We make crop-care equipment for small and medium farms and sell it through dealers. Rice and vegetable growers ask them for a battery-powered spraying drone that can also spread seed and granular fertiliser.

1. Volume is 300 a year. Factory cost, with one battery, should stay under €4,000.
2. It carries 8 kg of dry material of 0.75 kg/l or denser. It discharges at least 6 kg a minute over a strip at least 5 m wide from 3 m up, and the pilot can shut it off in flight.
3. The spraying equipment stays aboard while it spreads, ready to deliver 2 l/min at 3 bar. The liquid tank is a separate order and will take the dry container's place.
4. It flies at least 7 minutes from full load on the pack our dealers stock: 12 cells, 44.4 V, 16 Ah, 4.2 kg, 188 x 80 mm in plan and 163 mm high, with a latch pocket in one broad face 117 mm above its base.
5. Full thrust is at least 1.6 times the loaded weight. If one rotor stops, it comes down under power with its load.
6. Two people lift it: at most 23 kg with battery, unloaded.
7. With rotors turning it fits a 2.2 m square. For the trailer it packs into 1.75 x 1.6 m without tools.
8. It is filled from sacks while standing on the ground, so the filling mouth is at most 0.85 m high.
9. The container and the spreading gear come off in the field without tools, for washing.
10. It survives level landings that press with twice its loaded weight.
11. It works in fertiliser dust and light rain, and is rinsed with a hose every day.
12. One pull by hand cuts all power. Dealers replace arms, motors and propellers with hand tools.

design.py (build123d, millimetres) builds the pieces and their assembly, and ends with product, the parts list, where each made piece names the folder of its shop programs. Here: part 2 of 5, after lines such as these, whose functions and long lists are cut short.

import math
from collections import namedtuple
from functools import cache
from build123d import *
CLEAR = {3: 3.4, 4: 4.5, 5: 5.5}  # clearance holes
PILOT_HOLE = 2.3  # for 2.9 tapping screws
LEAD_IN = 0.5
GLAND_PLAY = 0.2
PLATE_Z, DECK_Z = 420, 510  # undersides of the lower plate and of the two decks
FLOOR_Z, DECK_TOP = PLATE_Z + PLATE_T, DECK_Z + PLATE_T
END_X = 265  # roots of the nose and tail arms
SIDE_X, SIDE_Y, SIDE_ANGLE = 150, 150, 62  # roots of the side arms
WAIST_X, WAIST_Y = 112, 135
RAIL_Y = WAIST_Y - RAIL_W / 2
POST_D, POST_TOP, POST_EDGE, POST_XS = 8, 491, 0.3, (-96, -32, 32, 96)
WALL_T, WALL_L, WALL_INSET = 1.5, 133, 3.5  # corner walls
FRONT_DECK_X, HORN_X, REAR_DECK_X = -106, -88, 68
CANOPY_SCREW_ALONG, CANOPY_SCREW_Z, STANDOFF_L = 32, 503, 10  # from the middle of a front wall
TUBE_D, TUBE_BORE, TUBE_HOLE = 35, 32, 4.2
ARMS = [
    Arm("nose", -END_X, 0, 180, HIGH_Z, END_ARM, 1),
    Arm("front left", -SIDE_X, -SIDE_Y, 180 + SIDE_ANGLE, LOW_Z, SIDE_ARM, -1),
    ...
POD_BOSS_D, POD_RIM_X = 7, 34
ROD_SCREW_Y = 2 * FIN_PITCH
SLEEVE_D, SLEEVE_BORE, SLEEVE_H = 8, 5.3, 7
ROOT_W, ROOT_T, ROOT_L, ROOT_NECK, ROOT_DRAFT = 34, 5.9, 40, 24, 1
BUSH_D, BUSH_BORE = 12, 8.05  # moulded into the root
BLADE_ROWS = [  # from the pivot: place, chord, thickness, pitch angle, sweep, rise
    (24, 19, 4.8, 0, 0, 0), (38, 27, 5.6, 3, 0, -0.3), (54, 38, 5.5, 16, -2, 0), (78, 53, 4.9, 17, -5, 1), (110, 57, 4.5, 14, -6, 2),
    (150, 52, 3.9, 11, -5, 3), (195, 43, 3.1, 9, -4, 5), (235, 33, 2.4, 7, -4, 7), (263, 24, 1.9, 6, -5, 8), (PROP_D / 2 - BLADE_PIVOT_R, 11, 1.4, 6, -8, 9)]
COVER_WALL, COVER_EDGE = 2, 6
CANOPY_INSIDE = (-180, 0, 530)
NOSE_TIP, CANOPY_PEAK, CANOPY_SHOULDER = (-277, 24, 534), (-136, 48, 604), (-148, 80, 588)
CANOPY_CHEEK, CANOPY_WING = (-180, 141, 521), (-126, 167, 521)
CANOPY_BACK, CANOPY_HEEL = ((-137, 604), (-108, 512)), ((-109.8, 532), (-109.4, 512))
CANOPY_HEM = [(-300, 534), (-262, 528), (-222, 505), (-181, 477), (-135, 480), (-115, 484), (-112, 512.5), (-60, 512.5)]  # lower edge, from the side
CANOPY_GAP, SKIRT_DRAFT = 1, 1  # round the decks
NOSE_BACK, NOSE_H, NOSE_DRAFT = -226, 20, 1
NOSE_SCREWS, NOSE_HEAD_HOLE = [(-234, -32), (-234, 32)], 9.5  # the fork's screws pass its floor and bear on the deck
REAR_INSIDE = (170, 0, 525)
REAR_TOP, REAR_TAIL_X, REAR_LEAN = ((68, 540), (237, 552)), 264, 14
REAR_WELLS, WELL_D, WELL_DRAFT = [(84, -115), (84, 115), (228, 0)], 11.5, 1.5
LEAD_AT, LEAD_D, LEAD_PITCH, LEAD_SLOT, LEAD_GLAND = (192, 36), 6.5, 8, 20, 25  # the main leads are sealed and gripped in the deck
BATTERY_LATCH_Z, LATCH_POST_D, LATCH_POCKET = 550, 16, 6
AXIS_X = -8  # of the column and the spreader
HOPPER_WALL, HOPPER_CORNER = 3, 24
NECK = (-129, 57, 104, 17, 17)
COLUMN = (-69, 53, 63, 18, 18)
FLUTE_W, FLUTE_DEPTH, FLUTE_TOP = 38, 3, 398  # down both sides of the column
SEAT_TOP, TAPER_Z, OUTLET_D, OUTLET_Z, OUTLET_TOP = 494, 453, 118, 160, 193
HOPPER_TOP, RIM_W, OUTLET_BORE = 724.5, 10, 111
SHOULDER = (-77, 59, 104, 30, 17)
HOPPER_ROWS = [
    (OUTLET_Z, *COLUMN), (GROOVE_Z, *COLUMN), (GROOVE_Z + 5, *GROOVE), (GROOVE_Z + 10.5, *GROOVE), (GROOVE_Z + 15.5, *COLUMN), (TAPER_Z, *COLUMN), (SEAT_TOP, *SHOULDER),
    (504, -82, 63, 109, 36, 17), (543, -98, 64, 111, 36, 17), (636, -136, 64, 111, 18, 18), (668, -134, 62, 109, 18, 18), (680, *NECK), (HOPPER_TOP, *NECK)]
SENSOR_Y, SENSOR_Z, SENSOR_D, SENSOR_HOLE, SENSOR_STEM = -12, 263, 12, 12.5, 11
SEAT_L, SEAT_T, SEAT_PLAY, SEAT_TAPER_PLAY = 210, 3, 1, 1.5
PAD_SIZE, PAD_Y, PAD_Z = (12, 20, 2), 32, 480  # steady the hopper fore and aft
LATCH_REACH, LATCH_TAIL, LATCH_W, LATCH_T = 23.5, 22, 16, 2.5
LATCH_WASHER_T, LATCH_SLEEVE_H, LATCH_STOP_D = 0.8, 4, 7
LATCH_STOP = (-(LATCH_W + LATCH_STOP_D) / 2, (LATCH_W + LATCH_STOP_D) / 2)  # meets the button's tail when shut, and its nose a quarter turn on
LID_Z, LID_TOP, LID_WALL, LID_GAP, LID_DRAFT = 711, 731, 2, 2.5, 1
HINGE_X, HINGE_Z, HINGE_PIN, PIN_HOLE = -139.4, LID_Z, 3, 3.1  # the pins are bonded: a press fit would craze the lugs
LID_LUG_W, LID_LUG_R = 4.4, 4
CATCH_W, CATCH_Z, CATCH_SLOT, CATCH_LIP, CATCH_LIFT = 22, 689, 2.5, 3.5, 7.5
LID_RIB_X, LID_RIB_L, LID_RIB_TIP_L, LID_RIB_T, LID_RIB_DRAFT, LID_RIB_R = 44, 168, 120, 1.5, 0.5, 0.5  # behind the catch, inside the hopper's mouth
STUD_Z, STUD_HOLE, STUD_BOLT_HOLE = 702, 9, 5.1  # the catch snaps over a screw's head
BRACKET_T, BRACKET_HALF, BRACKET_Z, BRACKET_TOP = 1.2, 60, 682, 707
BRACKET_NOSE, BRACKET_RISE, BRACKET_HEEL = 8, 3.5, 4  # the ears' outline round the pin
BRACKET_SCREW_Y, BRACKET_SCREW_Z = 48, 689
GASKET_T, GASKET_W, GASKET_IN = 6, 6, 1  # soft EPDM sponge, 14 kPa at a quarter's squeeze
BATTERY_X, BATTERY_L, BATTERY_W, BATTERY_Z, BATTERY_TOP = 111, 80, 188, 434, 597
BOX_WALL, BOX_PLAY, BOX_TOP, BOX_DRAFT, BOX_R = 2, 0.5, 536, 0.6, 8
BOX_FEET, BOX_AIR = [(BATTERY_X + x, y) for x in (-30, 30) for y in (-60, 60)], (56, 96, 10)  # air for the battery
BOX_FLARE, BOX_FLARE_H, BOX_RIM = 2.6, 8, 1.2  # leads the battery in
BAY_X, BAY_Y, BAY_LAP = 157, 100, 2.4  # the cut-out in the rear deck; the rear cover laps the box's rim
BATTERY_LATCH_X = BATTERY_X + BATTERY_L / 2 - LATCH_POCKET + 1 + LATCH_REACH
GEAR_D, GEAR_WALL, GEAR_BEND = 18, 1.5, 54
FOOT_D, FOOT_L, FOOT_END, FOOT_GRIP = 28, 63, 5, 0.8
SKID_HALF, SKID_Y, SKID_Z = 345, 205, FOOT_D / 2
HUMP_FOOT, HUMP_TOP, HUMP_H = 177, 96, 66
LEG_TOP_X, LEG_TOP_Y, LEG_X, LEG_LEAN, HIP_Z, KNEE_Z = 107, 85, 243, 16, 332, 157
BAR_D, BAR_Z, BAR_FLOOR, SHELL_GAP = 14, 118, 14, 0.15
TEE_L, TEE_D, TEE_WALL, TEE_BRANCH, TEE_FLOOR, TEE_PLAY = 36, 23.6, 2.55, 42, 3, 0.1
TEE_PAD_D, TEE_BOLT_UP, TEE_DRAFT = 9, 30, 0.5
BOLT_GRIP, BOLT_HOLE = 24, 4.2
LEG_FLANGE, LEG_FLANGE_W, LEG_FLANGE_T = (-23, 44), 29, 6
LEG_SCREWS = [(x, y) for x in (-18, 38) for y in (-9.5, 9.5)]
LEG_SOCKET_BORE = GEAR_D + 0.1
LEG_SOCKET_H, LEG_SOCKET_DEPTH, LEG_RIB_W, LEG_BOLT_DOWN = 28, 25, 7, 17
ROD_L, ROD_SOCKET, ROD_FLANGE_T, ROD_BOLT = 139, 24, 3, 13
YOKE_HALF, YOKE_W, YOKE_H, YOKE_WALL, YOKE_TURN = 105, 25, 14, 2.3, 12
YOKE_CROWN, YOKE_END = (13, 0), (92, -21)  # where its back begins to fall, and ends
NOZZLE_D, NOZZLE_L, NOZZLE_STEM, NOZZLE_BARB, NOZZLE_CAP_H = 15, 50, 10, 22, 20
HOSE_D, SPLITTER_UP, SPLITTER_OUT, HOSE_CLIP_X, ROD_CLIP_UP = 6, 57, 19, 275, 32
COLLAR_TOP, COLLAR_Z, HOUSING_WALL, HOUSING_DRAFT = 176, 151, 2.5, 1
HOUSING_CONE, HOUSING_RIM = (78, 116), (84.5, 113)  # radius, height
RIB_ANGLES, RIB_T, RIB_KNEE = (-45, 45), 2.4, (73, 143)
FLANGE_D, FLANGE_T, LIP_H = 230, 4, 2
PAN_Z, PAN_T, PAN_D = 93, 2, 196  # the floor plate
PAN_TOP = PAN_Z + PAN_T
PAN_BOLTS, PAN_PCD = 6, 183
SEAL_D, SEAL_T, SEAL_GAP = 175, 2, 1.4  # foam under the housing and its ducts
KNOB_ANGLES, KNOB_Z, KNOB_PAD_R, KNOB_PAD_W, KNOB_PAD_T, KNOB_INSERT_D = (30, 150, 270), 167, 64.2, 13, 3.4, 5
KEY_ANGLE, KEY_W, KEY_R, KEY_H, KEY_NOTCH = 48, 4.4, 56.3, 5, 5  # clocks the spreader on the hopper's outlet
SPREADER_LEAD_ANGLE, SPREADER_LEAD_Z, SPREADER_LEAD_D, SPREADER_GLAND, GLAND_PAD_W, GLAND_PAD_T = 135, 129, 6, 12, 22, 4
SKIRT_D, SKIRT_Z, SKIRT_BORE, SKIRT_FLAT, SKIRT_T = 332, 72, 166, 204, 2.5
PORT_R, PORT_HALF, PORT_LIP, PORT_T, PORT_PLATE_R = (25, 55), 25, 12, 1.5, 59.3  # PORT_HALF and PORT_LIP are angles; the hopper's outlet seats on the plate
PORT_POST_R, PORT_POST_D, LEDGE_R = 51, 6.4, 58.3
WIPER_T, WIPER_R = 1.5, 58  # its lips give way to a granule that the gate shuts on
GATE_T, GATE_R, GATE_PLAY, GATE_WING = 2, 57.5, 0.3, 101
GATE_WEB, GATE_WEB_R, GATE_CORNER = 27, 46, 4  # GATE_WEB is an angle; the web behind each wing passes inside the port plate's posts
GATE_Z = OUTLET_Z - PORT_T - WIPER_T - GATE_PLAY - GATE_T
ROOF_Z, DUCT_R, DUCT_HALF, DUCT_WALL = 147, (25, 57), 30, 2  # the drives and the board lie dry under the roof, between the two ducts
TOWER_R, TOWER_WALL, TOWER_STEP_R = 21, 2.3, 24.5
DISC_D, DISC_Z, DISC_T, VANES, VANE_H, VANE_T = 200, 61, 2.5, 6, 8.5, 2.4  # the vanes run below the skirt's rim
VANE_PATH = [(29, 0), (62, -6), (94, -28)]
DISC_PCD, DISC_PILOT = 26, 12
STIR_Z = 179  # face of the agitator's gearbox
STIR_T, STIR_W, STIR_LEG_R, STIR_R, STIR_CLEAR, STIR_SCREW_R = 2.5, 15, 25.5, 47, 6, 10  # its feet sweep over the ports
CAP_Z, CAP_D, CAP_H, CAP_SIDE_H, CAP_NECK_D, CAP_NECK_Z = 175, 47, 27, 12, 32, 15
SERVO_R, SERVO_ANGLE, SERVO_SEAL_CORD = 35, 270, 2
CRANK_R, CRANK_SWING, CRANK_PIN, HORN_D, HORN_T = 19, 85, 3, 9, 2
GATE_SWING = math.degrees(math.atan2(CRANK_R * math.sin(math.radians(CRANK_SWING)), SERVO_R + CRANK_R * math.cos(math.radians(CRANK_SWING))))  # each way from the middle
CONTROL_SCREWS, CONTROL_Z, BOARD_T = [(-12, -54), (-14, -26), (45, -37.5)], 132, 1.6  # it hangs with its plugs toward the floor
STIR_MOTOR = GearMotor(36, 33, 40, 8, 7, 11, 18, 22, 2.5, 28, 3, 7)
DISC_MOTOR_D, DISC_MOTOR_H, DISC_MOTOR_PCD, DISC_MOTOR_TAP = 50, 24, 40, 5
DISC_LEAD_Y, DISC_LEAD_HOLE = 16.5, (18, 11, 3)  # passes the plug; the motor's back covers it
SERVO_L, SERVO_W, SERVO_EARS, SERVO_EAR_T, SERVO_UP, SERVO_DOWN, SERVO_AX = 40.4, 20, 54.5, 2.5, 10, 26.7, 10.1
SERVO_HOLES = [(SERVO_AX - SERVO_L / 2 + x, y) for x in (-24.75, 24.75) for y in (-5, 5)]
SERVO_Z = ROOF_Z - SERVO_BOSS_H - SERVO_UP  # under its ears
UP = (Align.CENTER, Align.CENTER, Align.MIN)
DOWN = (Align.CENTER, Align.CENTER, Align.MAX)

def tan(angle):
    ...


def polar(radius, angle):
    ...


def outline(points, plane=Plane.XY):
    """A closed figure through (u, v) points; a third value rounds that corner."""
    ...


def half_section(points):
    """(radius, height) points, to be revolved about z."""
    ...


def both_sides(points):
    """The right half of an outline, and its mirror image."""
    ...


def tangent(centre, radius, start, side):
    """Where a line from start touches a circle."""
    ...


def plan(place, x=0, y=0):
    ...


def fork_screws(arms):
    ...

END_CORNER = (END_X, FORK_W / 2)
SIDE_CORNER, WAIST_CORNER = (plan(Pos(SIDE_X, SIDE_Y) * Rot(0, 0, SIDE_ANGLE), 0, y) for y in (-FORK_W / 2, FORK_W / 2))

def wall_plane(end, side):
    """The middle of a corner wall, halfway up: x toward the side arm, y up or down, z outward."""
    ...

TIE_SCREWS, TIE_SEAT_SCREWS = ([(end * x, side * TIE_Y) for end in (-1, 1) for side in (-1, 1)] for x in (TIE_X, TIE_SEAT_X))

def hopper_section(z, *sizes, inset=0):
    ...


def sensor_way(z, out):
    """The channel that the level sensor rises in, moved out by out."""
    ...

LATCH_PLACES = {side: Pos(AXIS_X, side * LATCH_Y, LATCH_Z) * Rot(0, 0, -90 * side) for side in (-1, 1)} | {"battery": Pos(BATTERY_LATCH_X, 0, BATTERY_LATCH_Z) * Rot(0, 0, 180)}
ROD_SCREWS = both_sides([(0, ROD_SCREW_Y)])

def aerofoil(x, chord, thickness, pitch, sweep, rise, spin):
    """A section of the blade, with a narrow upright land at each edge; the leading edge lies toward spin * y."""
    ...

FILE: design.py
def make_blade(spin):
    eye, neck = ROOT_W / 2, ROOT_NECK / 2
    reach = ROOT_L - neck
    flank = math.degrees(math.acos((eye - neck) / reach))
    with BuildPart() as blade:
        loft([aerofoil(*row, spin) for row in BLADE_ROWS])
        with BuildSketch():
            Circle(eye)
            with Locations((reach, 0)):
                Circle(neck)
            add(outline(both_sides([polar(eye, flank), plan(Pos(reach, 0), *polar(neck, flank))])))
        extrude(amount=ROOT_T / 2, both=True, taper=ROOT_DRAFT)
        Hole(BUSH_D / 2)
    return blade.part


def make_blade_bush():
    return make_ring(BUSH_D, BUSH_BORE, ROOT_T, Align.CENTER)


def make_left_blade():
    return make_blade(1)


def make_right_blade():
    return make_blade(-1)


# ---------------------------------------------------------------- covers


def facet(a, b, c):
    return Plane(a, z_dir=(Vector(b) - Vector(a)).cross(Vector(c) - Vector(a)))


def skirt_facet(a, b, out, z, lean):
    """Follows the plate's edge from a to b (toward the tail), out from it at height z, and leans in."""
    along = (Vector(*b) - Vector(*a)).normalized()
    normal = Vector(-along.Y, along.X)
    return Plane(Vector(*a, z) + normal * out, z_dir=normal + Vector(0, 0, tan(lean)))


def across(a, b):
    """A facet that runs straight across the body through two (x, z) points."""
    return facet((a[0], 0, a[1]), (b[0], 0, b[1]), (b[0], 1, b[1]))


def hull(facets, inside, inset):
    """The solid between the facets and their mirror images, with round edges, moved in by inset."""
    with BuildPart() as solid:
        with Locations(inside):
            Box(400, 400, 200)
        for plane in facets:
            out = plane.z_dir * math.copysign(1, plane.z_dir.dot(plane.origin - Vector(inside)))
            for side in {1, -1 if abs(out.Y) > 1e-6 else 1}:
                origin, normal = (Vector(v.X, side * v.Y, v.Z) for v in (plane.origin, out))
                split(bisect_by=Plane(origin - normal * COVER_EDGE, z_dir=normal), keep=Keep.BOTTOM)
        offset(amount=COVER_EDGE - inset)
    return solid.part


CANOPY_STAND = STANDOFF_L - WALL_T / 2 - WALL_INSET + COVER_WALL  # the canopy's outside, from the edge of the deck


@cache
def canopy_hull(inset):
    nose, cheek, waist = ((-x, y) for x, y in (END_CORNER, SIDE_CORNER, WAIST_CORNER))
    return hull([across(NOSE_TIP[::2], CANOPY_PEAK[::2]), across(NOSE_TIP[::2], (NOSE_TIP[0] - 1, NOSE_TIP[2] - 20)), across(*CANOPY_BACK), across(*CANOPY_HEEL),
                 facet(NOSE_TIP, CANOPY_PEAK, CANOPY_SHOULDER), facet(NOSE_TIP, CANOPY_SHOULDER, CANOPY_CHEEK), facet(CANOPY_SHOULDER, CANOPY_CHEEK, CANOPY_WING),
                 skirt_facet(nose, cheek, CANOPY_STAND + 0.04, CANOPY_SCREW_Z, SKIRT_DRAFT), skirt_facet(cheek, waist, CANOPY_GAP + COVER_WALL, DECK_TOP, SKIRT_DRAFT),
                 skirt_facet(waist, (HORN_X, WAIST_Y), CANOPY_GAP + COVER_WALL + 1, DECK_TOP, SKIRT_DRAFT)], CANOPY_INSIDE, inset)


def under_canopy():
    return outline([*CANOPY_HEM, (CANOPY_HEM[-1][0], PLATE_Z - 50), (CANOPY_HEM[0][0], PLATE_Z - 50)], Plane.XZ)


def canopy_screw_at(side):
    """On the inner face of a front wall; z points outward."""
    wall = wall_plane(-1, side)
    return Plane(wall.origin + wall.x_dir * CANOPY_SCREW_ALONG - wall.z_dir * WALL_T / 2 + Vector(0, 0, CANOPY_SCREW_Z - wall.origin.Z), x_dir=wall.x_dir, z_dir=wall.z_dir).location


def canopy_moulding():
    with BuildPart() as canopy:
        add(canopy_hull(0))
        add(canopy_hull(COVER_WALL), mode=Mode.SUBTRACT)
        extrude(under_canopy(), amount=250, both=True, mode=Mode.SUBTRACT)
    return canopy.part


def make_canopy():
    with BuildPart() as canopy:
        add(canopy_moulding())
        with Locations(canopy_screw_at(-1), canopy_screw_at(1)):
            Cylinder(CLEAR[3] / 2, 2 * STANDOFF_L, align=UP, mode=Mode.SUBTRACT)
    return canopy.part


def nose_outline(inset, back):
    slope = (SIDE_CORNER[1] - END_CORNER[1]) / (END_X - SIDE_CORNER[0])
    side = lambda x: END_CORNER[1] + (x + END_X) * slope - inset * math.hypot(1, slope)
    return outline(both_sides([(inset - END_X, side(inset - END_X), 6 - inset), (back, side(back))]), Plane.XY.offset(DECK_TOP))


def nose_inside(back):
    with BuildPart() as inside:
        extrude(nose_outline(COVER_WALL, back).moved(Pos(0, 0, COVER_WALL)), amount=NOSE_H, taper=-NOSE_DRAFT)
    return inside.part


def make_nose():
    """The dark wall between the front deck and the canopy's tip."""
    with BuildPart() as nose:
        extrude(nose_outline(0, NOSE_BACK), amount=NOSE_H, taper=-NOSE_DRAFT)
        add(nose_inside(NOSE_BACK + 10), mode=Mode.SUBTRACT)
        with Locations(*fork_screws(ARMS[:1])):
            Hole(NOSE_HEAD_HOLE / 2, 2 * DECK_TOP)
        with Locations(*NOSE_SCREWS):
            Hole(CLEAR[3] / 2, 2 * DECK_TOP)
    return nose.part


@cache
def rear_hull(inset):
    wing = (REAR_DECK_X, WAIST_Y)
    return hull([across(*REAR_TOP), across((REAR_TAIL_X, DECK_TOP), (REAR_TOP[1][0], REAR_TOP[1][1])), across((REAR_DECK_X, DECK_TOP), (REAR_DECK_X + 2, REAR_TOP[0][1])),
                 *[skirt_facet(a, b, 0, DECK_TOP, REAR_LEAN) for a, b in ((wing, WAIST_CORNER), (WAIST_CORNER, SIDE_CORNER), (SIDE_CORNER, END_CORNER))]], REAR_INSIDE, inset)


def rear_top(x):
    (x0, z0), (x1, z1) = REAR_TOP
    return z0 + (x - x0) * (z1 - z0) / (x1 - x0)


def bay_opening():
    with BuildPart() as opening:
        extrude(outline(both_sides([(BAY_X - BAY_LAP, BAY_Y - BAY_LAP, BOX_R + 2), (0, BAY_Y - BAY_LAP)]), Plane.XY.offset(DECK_TOP)), amount=60, taper=-1)
    return opening.part


def rear_wells(inset):
    """The three wells that the screws go down, moved in by inset."""
    with BuildPart() as wells:
        for x, y in REAR_WELLS:
            depth, r = rear_top(x) - DECK_TOP + (5 if inset else -COVER_WALL / 2), WELL_D / 2 - inset
            with Locations((x, y, DECK_TOP + inset)):
                Cone(r, r + depth * tan(WELL_DRAFT), depth, align=UP)
    return wells.part


def make_rear_cover():
    with BuildPart() as cover:
        add(rear_hull(0))
        add(rear_hull(COVER_WALL), mode=Mode.SUBTRACT)
        split(bisect_by=Plane.XY.offset(DECK_TOP))
        add(rear_wells(0))
        add(rear_wells(COVER_WALL), mode=Mode.SUBTRACT)
        with Locations(*[(x, y, DECK_TOP) for x, y in REAR_WELLS]):
            Cylinder(CLEAR[3] / 2, COVER_WALL, align=UP, mode=Mode.SUBTRACT)
        with Locations((BATTERY_LATCH_X, 0, BATTERY_LATCH_Z)):
            Cylinder(LATCH_POST_D / 2 + 0.75, 10, align=DOWN, mode=Mode.SUBTRACT)
        add(bay_opening(), mode=Mode.SUBTRACT)
        with BuildSketch(Plane.XY.offset(rear_top(LEAD_AT[0]))):
            with Locations((BAY_X, LEAD_AT[1])):
                SlotCenterToCenter(2 * (LEAD_AT[0] - BAY_X), LEAD_SLOT)  # open to the bay, so that the cover comes off the leads
        extrude(amount=10, both=True, mode=Mode.SUBTRACT)
        x, y = plan(LATCH_PLACES["battery"], *LATCH_STOP)
        with Locations((x, y, rear_top(x) - COVER_WALL / 2)):
            Cone(LATCH_STOP_D / 2 + 0.05, LATCH_STOP_D / 2 - 0.1, BATTERY_LATCH_Z + LATCH_T + COVER_WALL / 2 - rear_top(x), align=UP)
    return cover.part


def box_section(z, out):
    grow = BOX_PLAY + out + (z - BATTERY_Z) * tan(BOX_DRAFT)
    with BuildSketch(Plane.XY.offset(z)) as section:
        with Locations((BATTERY_X, 0)):
            RectangleRounded(BATTERY_L + 2 * grow, BATTERY_W + 2 * grow, BOX_R - 2 + grow)
    return section.sketch


def box_inside():
    with BuildPart() as inside:
        loft([box_section(BATTERY_Z, 0), box_section(BOX_TOP - BOX_FLARE_H, 0), box_section(BOX_TOP, BOX_FLARE)], ruled=True)
    return inside.part


def make_battery_box():
    floor = BATTERY_Z - BOX_WALL
    with BuildPart() as box:
        loft([box_section(floor, BOX_WALL), box_section(BOX_TOP - BOX_FLARE_H, BOX_WALL), box_section(BOX_TOP, BOX_FLARE + BOX_RIM)], ruled=True)
        add(box_inside(), mode=Mode.SUBTRACT)
        with BuildSketch(Plane.XY.offset(floor)):
            with Locations((BATTERY_X, 0)):
                RectangleRounded(*BOX_AIR)
        extrude(amount=BOX_WALL, mode=Mode.SUBTRACT)
        with Locations(*[(x, y, FLOOR_Z) for x, y in BOX_FEET]):
            Cone(POD_BOSS_D / 2 - 0.5, POD_BOSS_D / 2 - 0.3, floor - FLOOR_Z, align=UP)
            Cone(PILOT_HOLE / 2 + 0.05, PILOT_HOLE / 2 - 0.05, floor - FLOOR_Z, align=UP, mode=Mode.SUBTRACT)
    return box.part


# ---------------------------------------------------------------- hopper and lid


def hopper_body(inset):
    """The hopper as a solid, moved in by inset."""
    rows = [(OUTLET_Z + inset, *COLUMN), *HOPPER_ROWS[1:-1], (HOPPER_TOP - inset, *NECK)]
    leans = [0, *[math.atan2(b[3] - a[3], b[0] - a[0]) for a, b in zip(rows, rows[1:])], 0]
    mitres = [((a + b) / 2, inset / math.cos((a - b) / 2)) for a, b in zip(leans, leans[1:])]
    r, knee = OUTLET_D / 2 - inset, OUTLET_TOP + inset * tan(22.5)
    with BuildPart() as body:
        loft([hopper_section(z + size * math.sin(lean), *row, inset=size * math.cos(lean)) for (z, *row), (lean, size) in zip(rows, mitres)], ruled=True)
        with Locations((AXIS_X, 0, 0)):
            add(outlet_relief(r, knee), mode=Mode.SUBTRACT)
        for side in (-1, 1):
            grow = 2 * inset * tan(22.5)
            with BuildSketch(Plane((AXIS_X, side * (COLUMN[2] - FLUTE_DEPTH - inset), OUTLET_Z), x_dir=(1, 0, 0), z_dir=(0, side, 0))):
                Rectangle(FLUTE_W + grow, 2 * (FLUTE_TOP - OUTLET_Z) + grow)
            extrude(amount=FLUTE_DEPTH + 1, taper=-45, mode=Mode.SUBTRACT)
    return body.part


def outlet_relief(r, knee):
    """What is turned off the square column to leave the round outlet."""
    with BuildPart() as relief:
        revolve(half_section([(r, OUTLET_Z - 60), (r, knee), (r + 40, knee + 40), (r + 40, OUTLET_Z - 60)]), Axis.Z)
    return relief.part


KNOB_PLACES = [Rot(0, 0, angle) * Pos(0, 0, KNOB_Z) * Rot(0, 90, 0) for angle in KNOB_ANGLES]  # z points outward
BRACKET_SCREWS = [Pos(NECK[0] - BRACKET_T, y, BRACKET_SCREW_Z) * Rot(0, -90, 0) for y in (-BRACKET_SCREW_Y, BRACKET_SCREW_Y)]
STUD_PLACE = Pos(NECK[1], 0, STUD_Z) * Rot(0, 90, 0)
SENSOR_PLACE = Pos(COLUMN[0], SENSOR_Y, SENSOR_Z) * Rot(0, -90, 0)


def make_hopper():
    with BuildPart() as hopper:
        add(hopper_body(0))
        add(hopper_body(HOPPER_WALL), mode=Mode.SUBTRACT)
        extrude(hopper_section(HOPPER_TOP, *NECK, inset=RIM_W), amount=-2 * HOPPER_WALL, mode=Mode.SUBTRACT)
        with Locations((AXIS_X, 0, OUTLET_Z)):
            Cylinder(OUTLET_BORE / 2, 2 * HOPPER_WALL, align=UP, mode=Mode.SUBTRACT)
        with Locations((AXIS_X, 0, 0)), Locations(*KNOB_PLACES):
            Cylinder(CLEAR[4] / 2, OUTLET_D, align=UP, mode=Mode.SUBTRACT)
        with Locations(Pos(AXIS_X, 0, OUTLET_Z) * Rot(0, 0, KEY_ANGLE) * Pos(OUTLET_D / 2, 0)):
            Box(4 * HOPPER_WALL, KEY_NOTCH, KEY_H + 1, align=UP, mode=Mode.SUBTRACT)
        with Locations(*BRACKET_SCREWS):
            Cylinder(CLEAR[4] / 2, 20, mode=Mode.SUBTRACT)
        with Locations(SENSOR_PLACE):
            Cylinder(SENSOR_HOLE / 2, 20, mode=Mode.SUBTRACT)
        with Locations(STUD_PLACE):
            Cylinder(STUD_BOLT_HOLE / 2, 20, mode=Mode.SUBTRACT)
    return hopper.part


def seat_body(out):
    """The funnel that the hopper's shoulders rest in, moved out by out."""
    def section(z, front, back, half, *cuts, play=SEAT_TAPER_PLAY):
        return hopper_section(z, front - play, back + play, half, *cuts, inset=-out)

    front, back, half, *cuts = COLUMN
    with BuildPart() as body:
        loft([section(FLOOR_Z + 1, front, back, half + 0.8, *cuts, play=0.8), section(TAPER_Z + SEAT_TAPER_PLAY, front, back, half + SEAT_TAPER_PLAY, *cuts), section(SEAT_TOP, *SHOULDER)], ruled=True)
        loft([sensor_way(FLOOR_Z + 1, out), sensor_way(SEAT_TOP, out + 0.8)], ruled=True)
    return body.part


def pad_at(end, y):
    """On the seat's front or rear slope; z points at the hopper."""
    low, high = (Vector(sizes[end > 0] + end * SEAT_TAPER_PLAY, y, z) for sizes, z in ((COLUMN, TAPER_Z + SEAT_TAPER_PLAY), (SHOULDER, SEAT_TOP)))
    return Plane(low + (high - low) * ((PAD_Z - low.Z) / (high.Z - low.Z)), x_dir=(0, 1, 0), z_dir=(high - low).cross(Vector(0, end, 0))).location


def make_hopper_seat():
    with BuildPart() as seat:
        with BuildSketch(Plane.XY.offset(SEAT_TOP)):
            add(outline(both_sides([(-SEAT_L / 2, WAIST_Y, 4), (SEAT_L / 2, WAIST_Y, 4), (SEAT_L / 2, BAY_Y + 1, 3), (REAR_DECK_X - 2, BAY_Y + 1, 4)])))
            with Locations(*[(x, y) for x in POST_XS for y in (-RAIL_Y, RAIL_Y)], *TIE_SEAT_SCREWS):
                Circle(CLEAR[4] / 2, mode=Mode.SUBTRACT)
        extrude(amount=-SEAT_T)
        add(seat_body(SEAT_T - 0.3))
        add(seat_body(0), mode=Mode.SUBTRACT)
    return seat.part


def make_turn_button():
    with BuildPart() as button:
        with BuildSketch():
            with Locations(((LATCH_REACH - LATCH_TAIL) / 2, 0)):
                SlotOverall(LATCH_REACH + LATCH_TAIL, LATCH_W)
            Circle(SLEEVE_D / 2 + 0.15, mode=Mode.SUBTRACT)
        extrude(amount=LATCH_T)
    return button.part


LID_CEILING = LID_TOP - LID_WALL
LID_LUG_Y = BRACKET_HALF - BRACKET_T - 0.3 - LID_LUG_W / 2
CATCH_X = NECK[1] + LID_GAP  # the inner face of the lid's catch
LID_OPEN = math.degrees(math.atan2(BRACKET_RISE, -BRACKET_NOSE) - math.acos((NECK[0] - LID_GAP - LID_WALL - HINGE_X) / math.hypot(BRACKET_RISE, BRACKET_NOSE))) - LID_DRAFT


def lid_body(out, top):
    with BuildPart() as body:
        loft([hopper_section(z, *NECK, inset=(z - LID_Z) * tan(LID_DRAFT) - LID_GAP - out) for z in (LID_Z, top)])
        fillet(body.edges().group_by(Axis.Z)[-1], 0.5 + out)
    return body.part


def lid_catch(thickness):
    """Hangs from the skirt; its lip rides up over the stud."""
    face, knee = lambda z: CATCH_X + (LID_Z - z) * tan(LID_DRAFT), CATCH_Z + 6
    inner = [(face(LID_Z), LID_Z), (face(knee), knee), (face(knee) + CATCH_LIP, CATCH_Z)]
    with BuildPart() as catch:
        extrude(outline([*inner, *[(x + thickness, z) for x, z in reversed(inner)]], Plane.XZ), amount=CATCH_W, both=True)
        extrude(outline([(-CATCH_W / 2, LID_Z), (CATCH_W / 2, LID_Z), (CATCH_W / 2 - 0.3, CATCH_Z, 3), (0.3 - CATCH_W / 2, CATCH_Z, 3)], Plane.YZ), amount=2 * CATCH_X, both=True, mode=Mode.INTERSECT)
    return catch.part


def lid_rib():
    """As deep as the skirt: it carries the gasket's push from the rear corners past the catch's slots."""
    root, tip = LID_RIB_T / 2, LID_RIB_T / 2 - (LID_CEILING - LID_Z) * tan(LID_RIB_DRAFT)
    with BuildPart() as rib:
        extrude(outline([(-LID_RIB_L / 2, LID_CEILING), (LID_RIB_L / 2, LID_CEILING), (LID_RIB_TIP_L / 2, LID_Z), (-LID_RIB_TIP_L / 2, LID_Z)], Plane.YZ), amount=LID_RIB_T, both=True)
        extrude(outline([(-root, LID_CEILING), (root, LID_CEILING), (tip, LID_Z), (-tip, LID_Z)], Plane.XZ), amount=LID_RIB_L, both=True, mode=Mode.INTERSECT)
    return rib.part


def lid_moulding():
    with BuildPart() as lid:
        add(lid_body(LID_WALL, LID_TOP))
        add(lid_body(0, LID_CEILING), mode=Mode.SUBTRACT)
        with Locations((LID_RIB_X, 0, 0)):
            add(lid_rib())
        fillet(lid.edges().filter_by(Axis.Y).sort_by_distance((LID_RIB_X, 0, LID_CEILING))[:2], LID_RIB_R)
        for y in (-1, 1):  # two slots free the catch
            middle = y * (CATCH_W + CATCH_SLOT) / 2
            extrude(outline([(middle - CATCH_SLOT / 2, LID_Z), (middle + CATCH_SLOT / 2, LID_Z), (middle + CATCH_SLOT / 2 - 0.3, LID_CEILING, 0.8), (middle - CATCH_SLOT / 2 + 0.3, LID_CEILING, 0.8)],
                            Plane.YZ.offset(CATCH_X)), amount=2 * LID_WALL, both=True, mode=Mode.SUBTRACT)
        add(lid_catch(LID_WALL))
        skirt, w = NECK[0] - LID_GAP - LID_WALL / 2, LID_LUG_W / 2
        with BuildPart(mode=Mode.PRIVATE) as lug:
            with BuildSketch(Plane.XZ):
                with Locations((HINGE_X, HINGE_Z)):
                    Circle(LID_LUG_R)
                add(outline([(HINGE_X, LID_Z), (skirt, LID_Z), (skirt, LID_CEILING), tangent((HINGE_X, HINGE_Z), LID_LUG_R, (skirt, LID_CEILING), 1)]))
            extrude(amount=LID_LUG_W, both=True)
            flank = [(w - 0.1, LID_Z - 5), (w, LID_Z), (w - 0.4, LID_TOP)]
            extrude(outline([*flank, *[(-y, z) for y, z in reversed(flank)]], Plane.YZ), amount=-2 * HINGE_X, both=True, mode=Mode.INTERSECT)
        with GridLocations(0, 2 * LID_LUG_Y, 1, 2):
            add(lug.part)
    return lid.part


def make_lid():
    with BuildPart() as lid:
        add(lid_moulding())
        with Locations(Pos(HINGE_X, 0, HINGE_Z) * Rot(90, 0, 0)):
            Cylinder(PIN_HOLE / 2, 2 * BRACKET_HALF, mode=Mode.SUBTRACT)
        with Locations(STUD_PLACE):
            Cylinder(STUD_HOLE / 2, 10, align=UP, mode=Mode.SUBTRACT)
    return lid.part


def make_lid_gasket():
    with BuildPart() as gasket:
        with BuildSketch():
            add(hopper_section(0, *NECK, inset=GASKET_IN))
            add(hopper_section(0, *NECK, inset=GASKET_IN + GASKET_W), mode=Mode.SUBTRACT)
        extrude(amount=GASKET_T)
    return gasket.part


BRACKET_EAR = [(NECK[0] - 2 * BRACKET_T, BRACKET_Z), (NECK[0] - 2 * BRACKET_T, BRACKET_TOP), (HINGE_X + BRACKET_HEEL, BRACKET_TOP), (HINGE_X + BRACKET_HEEL, HINGE_Z + BRACKET_RISE),
               (HINGE_X - BRACKET_NOSE, HINGE_Z + BRACKET_RISE), (HINGE_X - BRACKET_NOSE, BRACKET_TOP), (HINGE_X + 2, BRACKET_Z)]


def make_hinge_bracket():
    web, t = NECK[0], BRACKET_T
    with BuildPart() as bracket:
        with BuildSketch(Plane.XY.offset(BRACKET_Z)):
            with Locations((web - 10, 0)):
                RectangleRounded(20, 2 * BRACKET_HALF, 2 * t)
                RectangleRounded(20 - 2 * t, 2 * BRACKET_HALF - 2 * t, t, mode=Mode.SUBTRACT)
            with Locations((web - 2 * t, 0)):
                Rectangle(20, 3 * BRACKET_HALF, align=(Align.MAX, Align.CENTER), mode=Mode.SUBTRACT)
        extrude(amount=BRACKET_TOP - BRACKET_Z)
        for y in (t / 2 - BRACKET_HALF, BRACKET_HALF - t / 2):
            extrude(outline(BRACKET_EAR, Plane.XZ.offset(y)), amount=t / 2, both=True)
        with Locations(Pos(HINGE_X, 0, HINGE_Z) * Rot(90, 0, 0)):
            Cylinder(HINGE_PIN / 2 + 0.15, 3 * BRACKET_HALF, mode=Mode.SUBTRACT)
        with Locations(*BRACKET_SCREWS):
            Cylinder(CLEAR[4] / 2, 10, mode=Mode.SUBTRACT)
    return bracket.part


# ---------------------------------------------------------------- landing gear

LEG_UP = Vector(0, *polar(1, 90 + LEG_LEAN))  # along the lower part of the rear right leg


def on_leg(z):
    return Vector(LEG_X, SKID_Y, SKID_Z) + LEG_UP * ((z - SKID_Z) / LEG_UP.Z)


def handed(point, hand):
    return Vector(point.X, hand * point.Y, point.Z)


def leg_path(hand):
    points = [Vector(LEG_TOP_X, LEG_TOP_Y, PLATE_Z - LEG_SOCKET_H + LEG_SOCKET_DEPTH), Vector(LEG_TOP_X, LEG_TOP_Y, HIP_Z), on_leg(KNEE_Z), on_leg(SKID_Z) + LEG_UP * (GEAR_D / 2 + TEE_PLAY)]
    return [handed(p, hand) for p in points]


def leg_holes(hand):
    """Place and direction of the three cross bolts."""
    return [(Vector(LEG_TOP_X, hand * LEG_TOP_Y, PLATE_Z - LEG_BOLT_DOWN), (0, 1, 0)), (handed(on_leg(BAR_Z), hand), (1, 0, 0)), (handed(on_leg(SKID_Z) + LEG_UP * TEE_BOLT_UP, hand), (1, 0, 0))]


SKID_PATH = [Vector(side * x, 0, z) for side in (-1, 1) for x, z in [(SKID_HALF, 0), (HUMP_FOOT, 0), (HUMP_TOP, HUMP_H)][::-side]]
SKID_HOLES = [(Vector(x, 0, 0), (0, *polar(1, LEG_LEAN))) for x in (-LEG_X, LEG_X)]
BAR_BOLT_Y, BAR_HALF = on_leg(BAR_Z).Y - TEE_BOLT_UP, on_leg(BAR_Z).Y - BAR_FLOOR


def bent_tube(path, holes):
    with BuildPart() as tube:
        with BuildLine() as line:
            FilletPolyline(*path, radius=GEAR_BEND)
        with BuildSketch(Plane(path[0], z_dir=path[1] - path[0])):
            Circle(GEAR_D / 2)
            Circle(GEAR_D / 2 - GEAR_WALL, mode=Mode.SUBTRACT)
        sweep(path=line.wire())
        with Locations(*[Plane(point, z_dir=way) for point, way in holes]):
            Cylinder(BOLT_HOLE / 2, GEAR_D + 2, mode=Mode.SUBTRACT)
    return tube.part


def make_right_leg():
    """Rear right, and turned half round, front left."""
    return bent_tube(leg_path(1), leg_holes(1))


def make_left_leg():
    return bent_tube(leg_path(-1), leg_holes(-1))


def make_skid():
    return bent_tube(SKID_PATH, SKID_HOLES)


def straight_tube(d, length, holes):
    with BuildPart() as tube:
        Cylinder(d / 2, length, align=UP)
        Hole(d / 2 - GEAR_WALL)
        with Locations(*[Pos(0, 0, z) * Rot(0, 90, 0) for z in holes]):
            Cylinder(BOLT_HOLE / 2, 2 * d, mode=Mode.SUBTRACT)
    return tube.part


def make_cross_bar():
    return straight_tube(BAR_D, 2 * BAR_HALF, (BAR_HALF - BAR_BOLT_Y, BAR_HALF + BAR_BOLT_Y))


SKID_TEE_BOLTS = [(Rot(90, 0, 0), BOLT_GRIP), (Pos(0, 0, TEE_BOLT_UP) * Rot(0, 90, 0), BOLT_GRIP)]  # place and grip, through the run and through the branch
BRACE_BOLTS = [(Rot(90, 0, 0), BOLT_GRIP), (Rot(0, LEG_LEAN, 0) * Pos(0, 0, TEE_BOLT_UP) * Rot(90, 0, 0), BOLT_GRIP)]
TEE_MOUTHS = [(Rot(0, -90, 0), 0, TEE_L / 2), (Rot(0, 90, 0), 0, TEE_L / 2), (Location(), TEE_FLOOR, TEE_BRANCH)]  # the way, start and end of each bore


def tee_body(tube, tilt):
    """The run lies along x; the branch takes a tube, tilted from z."""
    with BuildPart() as body:
        Cylinder(TEE_D / 2, TEE_L, rotation=(0, 90, 0))
        with Locations(Rot(0, tilt, 0)):
            Cylinder((tube + TEE_PLAY) / 2 + TEE_WALL, TEE_BRANCH, align=UP)
    return body.part


def tee_bore(place, start, end):
    r = (GEAR_D + TEE_PLAY) / 2
    with BuildPart() as bore:
        with Locations(place * Pos(0, 0, start)):
            Cone(r, r + (end - start) * tan(TEE_DRAFT), end - start, align=UP)
    return bore.part


def tee_moulding():
    with BuildPart() as tee:
        add(tee_body(GEAR_D, 0))
        for place, grip in SKID_TEE_BOLTS:
            with Locations(place):
                Cylinder(TEE_PAD_D / 2, grip)
        for mouth in TEE_MOUTHS:
            add(tee_bore(*mouth), mode=Mode.SUBTRACT)
    return tee.part


def make_skid_tee():
    with BuildPart() as tee:
        add(tee_moulding())
        with Locations(*[place for place, _ in SKID_TEE_BOLTS]):
            Cylinder(BOLT_HOLE / 2, BOLT_GRIP + 2, mode=Mode.SUBTRACT)
    return tee.part


def brace_seats(past):
    """Where the leg and the cross bar lie, drawn on by past."""
    with BuildPart() as seats:
        Cylinder(GEAR_D / 2, TEE_L + 2 * past, rotation=(0, 90, 0))
        with Locations(Rot(0, LEG_LEAN, 0)):
            Cylinder(BAR_D / 2, TEE_BRANCH + past, align=UP)
    return seats.part


def make_brace_shell(side):
    """Half of the clamp that joins a cross bar to a leg, on one side of y = 0."""
    with BuildPart() as shell:
        add(tee_body(BAR_D, LEG_LEAN))
        for place, grip in BRACE_BOLTS:
            with Locations(place):
                Cylinder(TEE_PAD_D / 2, grip)
        for place, length in ((Rot(0, -90, 0), TEE_L / 2), (Rot(0, 90, 0), TEE_L / 2), (Rot(0, LEG_LEAN, 0), TEE_BRANCH)):
            with Locations(place * Pos(0, 0, length) * Rot(-2 * side, 0, 0)):
                Box(TEE_D + 2, 2 * TEE_D, 2, align=UP, mode=Mode.SUBTRACT)  # draft on the ends
        add(brace_seats(1), mode=Mode.SUBTRACT)
        with Locations(*[place for place, _ in BRACE_BOLTS]):
            Cylinder(BOLT_HOLE / 2, BOLT_GRIP + 2, mode=Mode.SUBTRACT)
        split(bisect_by=Plane((0, side * SHELL_GAP, 0), z_dir=(0, side, 0)))
    return shell.part


def make_left_brace_shell():
    return make_brace_shell(-1)


def make_right_brace_shell():
    return make_brace_shell(1)


def make_foot():
    r, bore = FOOT_D / 2, (GEAR_D - FOOT_GRIP) / 2
    with BuildPart() as foot:
        revolve(half_section([(0, FOOT_END), (r, FOOT_END, 4), (r, FOOT_END - FOOT_L, 1.5), (bore + 1, FOOT_END - FOOT_L), (bore, FOOT_END - FOOT_L + 2), (bore, 0), (0, 0)]), Axis.Z)
    return foot.part

def leg_flange_outline():
    return outline(both_sides([(x, LEG_FLANGE_W / 2, 4) for x in LEG_FLANGE]))


def leg_socket_outline():
    """The boss and its rib, in plan."""
    r, rib = BOLT_GRIP / 2, LEG_RIB_W / 2
    return outline(both_sides([(-r - 1, r, 8), (r + 1, r, 6), (r + 7, rib, 9), (LEG_FLANGE[1], rib, 3)]))


def make_leg_bracket():
    with BuildPart() as bracket:
        extrude(leg_flange_outline(), amount=-LEG_FLANGE_T)
        extrude(leg_socket_outline(), amount=-LEG_SOCKET_H)
        r = LEG_SOCKET_BORE / 2
        revolve(half_section([(0, -LEG_SOCKET_H), (r + LEAD_IN, -LEG_SOCKET_H), (r, LEAD_IN - LEG_SOCKET_H), (r, LEG_SOCKET_DEPTH - LEG_SOCKET_H), (0, LEG_SOCKET_DEPTH - LEG_SOCKET_H)]), Axis.Z, mode=Mode.SUBTRACT)
        with Locations(*LEG_SCREWS):
            Hole(2)  # M4
        with Locations(Pos(0, 0, -LEG_BOLT_DOWN) * Rot(90, 0, 0)):
            Cylinder(BOLT_HOLE / 2, 2 * BOLT_GRIP, mode=Mode.SUBTRACT)
    return bracket.part


# ---------------------------------------------------------------- spray rods


def rod_socket():
    with BuildPart() as socket:
        Cone(BOLT_GRIP / 2 - 0.1, BOLT_GRIP / 2 - 0.6, ROD_SOCKET, align=UP)
        Cone(GEAR_D / 2 + 0.1, GEAR_D / 2 + 0.35, ROD_SOCKET, align=UP, mode=Mode.SUBTRACT)
    return socket.part


def rod_mount_moulding():
    """Socket up; z = 0 is the end of the rod."""
    with BuildPart() as mount:
        with BuildSketch(Plane.XY.offset(-ROD_FLANGE_T)):
            Ellipse(BOLT_GRIP / 2, ROD_SCREW_Y + 7)
            with Locations(*ROD_SCREWS):
                Circle(CLEAR[3] / 2, mode=Mode.SUBTRACT)
        extrude(amount=ROD_FLANGE_T)
        add(rod_socket())
    return mount.part


def cross_drilled(moulding, turn):
    with BuildPart() as piece:
        add(moulding)
        with Locations(Pos(0, 0, ROD_BOLT) * turn):
            Cylinder(BOLT_HOLE / 2, 2 * BOLT_GRIP, mode=Mode.SUBTRACT)
    return piece.part


def make_rod_mount():
    return cross_drilled(rod_mount_moulding(), Rot(0, 90, 0))


def make_spray_rod():
    with BuildPart() as rod:
        add(straight_tube(GEAR_D, ROD_L, [ROD_L - ROD_BOLT]))
        with Locations(*[Pos(0, 0, ROD_BOLT) * Rot(0, 0, side * (SIDE_ANGLE - YOKE_TURN)) * Rot(0, 90, 0) for side in (-1, 1)]):
            Cylinder(BOLT_HOLE / 2, 2 * GEAR_D, mode=Mode.SUBTRACT)  # for the yoke: one serves on the left, one on the right
    return rod.part


def under_yoke(drop):
    """All that lies more than drop under the yoke's back, from the side."""
    back = [(x, z - drop) for x, z in (YOKE_CROWN, YOKE_END, (YOKE_HALF + 50, YOKE_END[1]))]
    right = [*back, (YOKE_HALF + 50, -80)]
    return outline([*right, *[(-x, z) for x, z in reversed(right)]], Plane.XZ)


def yoke_bar(inset):
    with BuildPart() as bar:
        with BuildSketch(Plane.XY.offset(YOKE_END[1] - YOKE_H - 1)):
            SlotCenterToCenter(2 * YOKE_HALF, YOKE_W + 0.6 - 2 * inset)
        extrude(amount=50, taper=1)
        extrude(under_yoke(inset), amount=YOKE_W, both=True, mode=Mode.INTERSECT)
    return bar.part


def yoke_moulding():
    """A channel, open below; z = 0 is the end of the rod."""
    with BuildPart() as yoke:
        add(yoke_bar(0))
        add(yoke_bar(YOKE_WALL), mode=Mode.SUBTRACT)
        add(rod_socket())
        extrude(under_yoke(YOKE_H), amount=YOKE_W, both=True, mode=Mode.SUBTRACT)
        with GridLocations(2 * YOKE_HALF, 0, 2, 1):
            Hole(NOZZLE_STEM / 2 + 0.15)
    return yoke.part


def make_yoke():
    return cross_drilled(yoke_moulding(), Rot(90, 0, 0))


def make_nozzle_body():
    """Anti-drip nozzle holder: hose barb, M10 stem, and the diaphragm's cap at its side."""
    with BuildPart() as body:
        Cylinder(NOZZLE_D / 2, NOZZLE_L, align=DOWN)
        Cylinder(NOZZLE_STEM / 2, 10, align=UP)
        Cylinder(HOSE_D / 2 - 0.5, NOZZLE_BARB, align=UP)
        with Locations(Pos(0, 0, 16 - NOZZLE_L) * Rot(90, 0, 0)):
            Cylinder(6.5, 12, align=UP)
        with Locations(Pos(0, -9, 16 - NOZZLE_L) * Rot(90, 0, 0)):
            Cylinder(12, 12, align=UP)
        Hole(1.5)
    return body.part


def make_nozzle_cap():
    """Quarter-turn cap with a flat fan tip."""
    with BuildPart() as cap:
        revolve(half_section([(NOZZLE_D / 2, 0), (NOZZLE_D / 2, 3), (12, 3, 1.5), (12, 4 - NOZZLE_CAP_H, 3), (5.5, 4 - NOZZLE_CAP_H), (4.5, -NOZZLE_CAP_H - 4, 2), (0.6, -NOZZLE_CAP_H - 4), (0.6, 0)]), Axis.Z)
        with Locations((0, 0, -10)):
            Box(4, 35, 11)
        Cylinder(0.6, 2 * NOZZLE_CAP_H, align=DOWN, mode=Mode.SUBTRACT)
    return cap.part


def make_hose_splitter():
    """Hose tee on a clip for the rod: in from above, out to both sides."""
    with BuildPart() as splitter:
        Cylinder(GEAR_D / 2 + 1.5, 10)
        with Locations((SPLITTER_OUT / 2, 0, 0)):
            Box(SPLITTER_OUT, 5, 8)
        with Locations((SPLITTER_OUT, 0, 0)):
            Cylinder(4, 24, rotation=(90, 0, 0))
            Cylinder(3.9, 14, align=UP)
        Hole(GEAR_D / 2)
    return splitter.part


HOSE_CLIP_DROP = TUBE_D / 2 + 6.5


def make_hose_clip(tube, drop):
    with BuildPart() as clip:
        with BuildSketch(Plane.YZ):
            Circle(tube / 2 + 1.2)
            Rectangle(3, drop, align=(Align.CENTER, Align.MAX))
            with Locations((0, -drop)):
                Circle(HOSE_D / 2 + 3)
                Circle(HOSE_D / 2 + 1, mode=Mode.SUBTRACT)
            Circle(tube / 2, mode=Mode.SUBTRACT)
        extrude(amount=3, both=True)
    return clip.part


# ---------------------------------------------------------------- spreader

COLLAR_R, FLANGE_TOP, LEAN = OUTLET_D / 2 + 0.9, PAN_TOP + FLANGE_T, tan(HOUSING_DRAFT)
SEAL_TOP, ROOF_TOP, PORT_Z, TOWER_TOP = PAN_TOP + SEAL_GAP, ROOF_Z + HOUSING_WALL, OUTLET_Z - PORT_T, STIR_Z + HOUSING_WALL
PAN_BOLT_PLACES = [polar(PAN_PCD / 2, 360 * k / PAN_BOLTS) for k in range(PAN_BOLTS)]
CONE_TOP = (COLLAR_R + HOUSING_WALL + 0.5, COLLAR_Z + 1)
CONE_LEAN = math.degrees(math.atan2(HOUSING_CONE[0] - CONE_TOP[0], CONE_TOP[1] - HOUSING_CONE[1]))


def on_cone(z, inset=0):
    """(radius, height) on the housing's cone, moved in by inset."""
    return HOUSING_CONE[0] - (z - HOUSING_CONE[1]) * tan(CONE_LEAN) - inset / math.cos(math.radians(CONE_LEAN)), z


HOUSING_OUTSIDE = [(COLLAR_R + HOUSING_WALL, COLLAR_TOP), (*CONE_TOP, 6), (*HOUSING_CONE, 2), (*HOUSING_RIM, 2.5), (HOUSING_RIM[0] + 0.5, FLANGE_TOP, 1),
                   (FLANGE_D / 2 - 0.2, FLANGE_TOP, 2), (FLANGE_D / 2, PAN_TOP - LIP_H)]
HOUSING_UNDERSIDE = [(FLANGE_D / 2 - HOUSING_WALL, PAN_TOP - LIP_H), (FLANGE_D / 2 - HOUSING_WALL - 0.2, PAN_TOP), (SEAL_D / 2 + 0.5, PAN_TOP), (SEAL_D / 2 + 0.4, SEAL_TOP),
                     (HOUSING_RIM[0] + 0.5 - HOUSING_WALL, SEAL_TOP), (HOUSING_RIM[0] - HOUSING_WALL, HOUSING_RIM[1] - 1.6, 1), (*on_cone(HOUSING_CONE[1] - 1.9, HOUSING_WALL), 3), on_cone(ROOF_Z, HOUSING_WALL),
                     (TOWER_STEP_R - TOWER_WALL + 0.1, ROOF_Z), (TOWER_STEP_R - TOWER_WALL, GATE_Z - TOWER_WALL), (TOWER_R - TOWER_WALL, GATE_Z - TOWER_WALL),
                     (TOWER_R - TOWER_WALL - (STIR_Z - GATE_Z) * LEAN, STIR_Z), (0, STIR_Z)]
HOUSING_TOPSIDE = [(TOWER_R, GATE_Z), (TOWER_STEP_R, GATE_Z), (TOWER_STEP_R + 0.1, ROOF_TOP), (LEDGE_R - 0.2, ROOF_TOP), (LEDGE_R, PORT_Z), (COLLAR_R - 0.3, PORT_Z), (COLLAR_R, COLLAR_TOP)]
GLAND_PAD_OUT = 0.3
SPREADER_LEAD_PLACE = Rot(0, 0, SPREADER_LEAD_ANGLE) * Pos(on_cone(SPREADER_LEAD_Z, -GLAND_PAD_OUT)[0], 0, SPREADER_LEAD_Z) * Rot(0, 90 - CONE_LEAN, 0)
SERVO_PLACE, CONTROL_PLACE = Pos(*polar(SERVO_R, SERVO_ANGLE), SERVO_Z), Pos(0, 0, CONTROL_Z) * Rot(180, 0, 0)
SERVO_SCREWS = [plan(SERVO_PLACE, *hole) for hole in SERVO_HOLES]
ROOF_BOSSES = [*[(x, y, SERVO_Z + SERVO_EAR_T) for x, y in SERVO_SCREWS], *[(*plan(CONTROL_PLACE, *hole), CONTROL_Z) for hole in CONTROL_SCREWS]]
PORT_SCREWS, PILOT_DEPTH = [polar(PORT_POST_R, KEY_ANGLE + turn) for turn in (0, 180)], 9


def four_holes(pcd):
    return [polar(pcd / 2, 45 + 90 * k) for k in range(4)]


def sectors(radii, start, end, corner=2):
    """Two opposite pieces of a ring, between two angles."""
    with BuildSketch() as one:
        Circle(radii[1])
        Circle(radii[0], mode=Mode.SUBTRACT)
        add(outline([(0, 0), *[polar(2 * radii[1], angle) for angle in (start, (start + end) / 2, end)]]), mode=Mode.INTERSECT)
        fillet(one.vertices().filter_by(lambda v: abs(v.Y) > 1e-6), corner)
    with BuildSketch() as pair:
        with PolarLocations(0, 2):
            add(one.sketch)
    return pair.sketch


def duct_section(z, grow=0):
    """The two ways from the gate down to the disc, grown by a wall."""
    with BuildSketch(Plane.XY.offset(z)) as section:
        for face in sectors(DUCT_R, -DUCT_HALF, DUCT_HALF, 4).faces():
            add(offset(face, grow - (ROOF_TOP + 1 - z) * LEAN, mode=Mode.PRIVATE))
    return section.sketch


def ducts(grow):
    with BuildPart() as ways:
        extrude(duct_section(SEAL_TOP, grow), amount=ROOF_TOP - SEAL_TOP, dir=(0, 0, 1), taper=-HOUSING_DRAFT)
    return ways.part


@cache
def dry_room():
    """Under the roof and in the tower."""
    with BuildPart() as room:
        revolve(half_section([*HOUSING_UNDERSIDE, (0, PAN_TOP - LIP_H)]), Axis.Z)
        add(ducts(DUCT_WALL), mode=Mode.SUBTRACT)
    return room.part


def housing_moulding():
    """The collar takes the hopper's outlet, the ledge the port plate; the gate turns on the tower's step."""
    with BuildPart() as rib:
        with BuildSketch(Plane.XY.offset(HOUSING_RIM[1])):
            Rectangle(2 * HOUSING_RIM[0], RIB_T, align=(Align.MIN, Align.CENTER))
        extrude(amount=COLLAR_TOP - HOUSING_RIM[1], taper=0.6)
        revolve(half_section([(COLLAR_R, HOUSING_RIM[1]), (HOUSING_RIM[0] - 2.5, HOUSING_RIM[1]), (*RIB_KNEE, 8), (COLLAR_R, COLLAR_Z + 5)]), Axis.Z, mode=Mode.INTERSECT)
    with BuildPart() as pad:  # flat on both sides, for the gland
        low, inner = HOUSING_CONE[1] + 1, GLAND_PAD_T - GLAND_PAD_OUT
        extrude(half_section([on_cone(low, -GLAND_PAD_OUT), on_cone(ROOF_Z + 1, -GLAND_PAD_OUT), on_cone(ROOF_Z + 1, inner), on_cone(low, inner)]), amount=GLAND_PAD_W / 2, both=True)
    with BuildPart() as relief:  # the ledge is broken at each pad, to keep the wall even
        with BuildSketch(Plane.XY.offset(ROOF_TOP)):
            with Locations(*[Rot(0, 0, angle) * Pos(LEDGE_R, 0) for angle in KNOB_ANGLES]):
                Rectangle(2 * KNOB_PAD_T, KNOB_PAD_W + 2 * HOUSING_WALL)
        extrude(amount=PORT_Z - ROOF_TOP, taper=-HOUSING_DRAFT)
        revolve(half_section([(0, ROOF_TOP), (COLLAR_R - 0.45, ROOF_TOP), (COLLAR_R - 0.3, PORT_Z), (0, PORT_Z)]), Axis.Z, mode=Mode.INTERSECT)
    with BuildPart() as housing:
        revolve(half_section([*HOUSING_OUTSIDE, (0, PAN_TOP - LIP_H), (0, TOWER_TOP), (TOWER_R - (TOWER_TOP - GATE_Z) * LEAN, TOWER_TOP), *HOUSING_TOPSIDE]), Axis.Z)
        with BuildSketch(Plane.XY.offset(COLLAR_Z - 5)):
            with Locations(*[Rot(0, 0, angle) * Pos(KNOB_PAD_R + 0.3, 0) for angle in KNOB_ANGLES]):
                Rectangle(KNOB_PAD_T, KNOB_PAD_W, align=(Align.MAX, Align.CENTER))
        extrude(amount=COLLAR_TOP - COLLAR_Z + 5, taper=0.8)  # pads for the inserts
        add(relief.part, mode=Mode.SUBTRACT)
        with Locations(*[Rot(0, 0, angle) for angle in RIB_ANGLES]):
            add(rib.part)
        add(dry_room(), mode=Mode.SUBTRACT)
        add(ducts(0), mode=Mode.SUBTRACT)
        add(pad.part, rotation=(0, 0, SPREADER_LEAD_ANGLE))
        with BuildSketch(Plane.XY.offset(ROOF_TOP)):
            with Locations(Rot(0, 0, KEY_ANGLE) * Pos(KEY_R, 0)):
                Rectangle(COLLAR_R + 1 - KEY_R, KEY_W + 0.3, align=(Align.MIN, Align.CENTER))
        extrude(amount=OUTLET_Z + KEY_H - ROOF_TOP, taper=HOUSING_DRAFT)
        for x, y, z in ROOF_BOSSES:
            with Locations((x, y, z)):
                Cone(PORT_POST_D / 2 - 0.2, PORT_POST_D / 2 + 0.1, ROOF_Z - z, align=UP)
                Cone(PILOT_HOLE / 2 + 0.05, PILOT_HOLE / 2 - 0.05, PILOT_DEPTH, align=UP, mode=Mode.SUBTRACT)
        with Locations(*[(x, y, PORT_Z) for x, y in PORT_SCREWS]):
            Cone(PORT_POST_D / 2, PORT_POST_D / 2 - 0.2, PORT_Z - ROOF_TOP, align=DOWN)
            Cone(PILOT_HOLE / 2 - 0.05, PILOT_HOLE / 2 + 0.05, PILOT_DEPTH, align=DOWN, mode=Mode.SUBTRACT)
        with Locations((*polar(SERVO_R, SERVO_ANGLE), ROOF_Z)):
            Cylinder(HORN_D / 2 + 0.5, HOUSING_WALL, align=UP, mode=Mode.SUBTRACT)
        with Locations((0, 0, STIR_Z)):
            Cylinder(STIR_MOTOR.boss / 2 + 0.1, HOUSING_WALL, align=UP, mode=Mode.SUBTRACT)
            with Locations(*four_holes(STIR_MOTOR.pcd)):
                Cylinder(CLEAR[3] / 2 - 0.1, HOUSING_WALL, align=UP, mode=Mode.SUBTRACT)
        with Locations(*PAN_BOLT_PLACES):
            Hole(CLEAR[4] / 2, 2 * COLLAR_TOP)
    return housing.part


def make_spreader_housing():
    with BuildPart() as housing:
        add(housing_moulding())
        with Locations(*[place * Pos(0, 0, LEDGE_R) for place in KNOB_PLACES]):
            Cylinder(KNOB_INSERT_D / 2, 10, align=UP, mode=Mode.SUBTRACT)  # for M4 inserts
        with Locations(SPREADER_LEAD_PLACE):
            Cylinder((SPREADER_GLAND + GLAND_PLAY) / 2, 3 * GLAND_PAD_T, mode=Mode.SUBTRACT)
    return housing.part


SKIRT_TOPSIDE = [(SKIRT_BORE / 2, PAN_Z), (SKIRT_FLAT / 2, PAN_Z, 10), (SKIRT_D / 2 - 0.1, SKIRT_Z + SKIRT_T, 1.5), (SKIRT_D / 2, SKIRT_Z)]
SKIRT_UNDERSIDE = [(SKIRT_D / 2 - 1.5, SKIRT_Z), (SKIRT_FLAT / 2 - 0.4, PAN_Z - SKIRT_T, 8), (SKIRT_BORE / 2, PAN_Z - SKIRT_T)]


def make_skirt():
    with BuildPart() as skirt:
        revolve(half_section(SKIRT_TOPSIDE + SKIRT_UNDERSIDE), Axis.Z)
        with Locations(*PAN_BOLT_PLACES):
            Hole(CLEAR[4] / 2, 2 * PAN_Z)
    return skirt.part


def make_spreader_floor():
    with BuildPart() as floor:
        with BuildSketch():
            Circle(PAN_D / 2)
            add(duct_section(SEAL_TOP), mode=Mode.SUBTRACT)
            with Locations((0, DISC_LEAD_Y)):
                RectangleRounded(*DISC_LEAD_HOLE, mode=Mode.SUBTRACT)
            with Locations(*four_holes(DISC_MOTOR_PCD)):
                Circle(CLEAR[3] / 2 - 0.1, mode=Mode.SUBTRACT)
            with Locations(*PAN_BOLT_PLACES):
                Circle(CLEAR[4] / 2, mode=Mode.SUBTRACT)
        extrude(amount=PAN_T)
    return floor.part


def make_floor_gasket():
    with BuildPart() as gasket:
        with BuildSketch():
            Circle(SEAL_D / 2)
            add(duct_section(SEAL_TOP), mode=Mode.SUBTRACT)
            RectangleRounded(2 * DUCT_R[0] - 12, 2 * DUCT_R[0], 5, mode=Mode.SUBTRACT)  # clears the disc motor's screws and lead
        extrude(amount=SEAL_T)
    return gasket.part


def make_port_plate():
    """Its ports are wider than the wiper's on the side where the gate shuts."""
    with BuildPart() as plate:
        with BuildSketch():
            Circle(PORT_PLATE_R)
            Circle(TOWER_R + GATE_PLAY, mode=Mode.SUBTRACT)
            add(sectors(PORT_R, -PORT_HALF, PORT_HALF + PORT_LIP), mode=Mode.SUBTRACT)
            with Locations(*PORT_SCREWS):
                Circle(CLEAR[3] / 2, mode=Mode.SUBTRACT)
            with Locations(Rot(0, 0, KEY_ANGLE) * Pos(KEY_R - GATE_PLAY, 0)):
                Rectangle(PORT_PLATE_R - KEY_R + 1, KEY_NOTCH, align=(Align.MIN, Align.CENTER), mode=Mode.SUBTRACT)
        extrude(amount=PORT_T)
    return plate.part


def make_gate_wiper():
    with BuildPart() as wiper:
        with BuildSketch():
            Circle(WIPER_R)
            Circle(TOWER_R + GATE_PLAY, mode=Mode.SUBTRACT)
            add(sectors((PORT_R[0], PORT_R[1] - 0.2), -PORT_HALF, PORT_HALF), mode=Mode.SUBTRACT)
            with PolarLocations(WIPER_R, 2, KEY_ANGLE):
                SlotCenterToCenter(2 * (WIPER_R - PORT_POST_R), PORT_POST_D + 1, mode=Mode.SUBTRACT)
        extrude(amount=WIPER_T)
    return wiper.part


def make_gate():
    """Two wings on a ring that turns round the tower, drawn shut; the servo's pin runs in the slot, which a web backs."""
    edge = 2 * GATE_SWING - PORT_HALF
    back = edge + 180 - GATE_WING
    with BuildPart() as gate:
        with BuildSketch():
            Circle(GATE_R)
            add(sectors((PORT_R[0], GATE_R + 5), edge, back - GATE_WEB, GATE_CORNER), mode=Mode.SUBTRACT)
            add(sectors((GATE_WEB_R, GATE_R + 5), edge, back, GATE_CORNER), mode=Mode.SUBTRACT)
            Circle(TOWER_R + GATE_PLAY, mode=Mode.SUBTRACT)
            with Locations(Rot(0, 0, SERVO_ANGLE + GATE_SWING) * Pos(GATE_R, 0)):
                SlotCenterToCenter(2 * (GATE_R - math.hypot(SERVO_R, CRANK_R)), CRANK_PIN + GATE_PLAY, mode=Mode.SUBTRACT)
        extrude(amount=GATE_T)
    return gate.part


def vane_section(z, thickness):
    with BuildSketch(Plane.XY.offset(z)) as section:
        with BuildLine():
            spine = ThreePointArc(*VANE_PATH)
        SlotArc(spine, thickness)
    return section.sketch


DISC_SCREWS = [polar(DISC_PCD / 2, 60 + 120 * k) for k in range(3)]


def make_disc():
    with BuildPart() as vane:
        loft([vane_section(DISC_T, VANE_T - 0.4), vane_section(DISC_T + VANE_H, VANE_T - 0.9)])
    with BuildPart() as disc:
        Cylinder(DISC_D / 2, DISC_T, align=UP)
        with PolarLocations(0, VANES):
            add(vane.part)
        Hole(DISC_PILOT / 2 + 0.1)
        with Locations(*DISC_SCREWS):
            Hole(CLEAR[3] / 2)
    return disc.part


STIR_BEND, STIR_DROP = 2 * STIR_T, CAP_Z + CAP_H - OUTLET_Z - STIR_CLEAR
STIR_SCREWS = both_sides([(0, STIR_SCREW_R)])
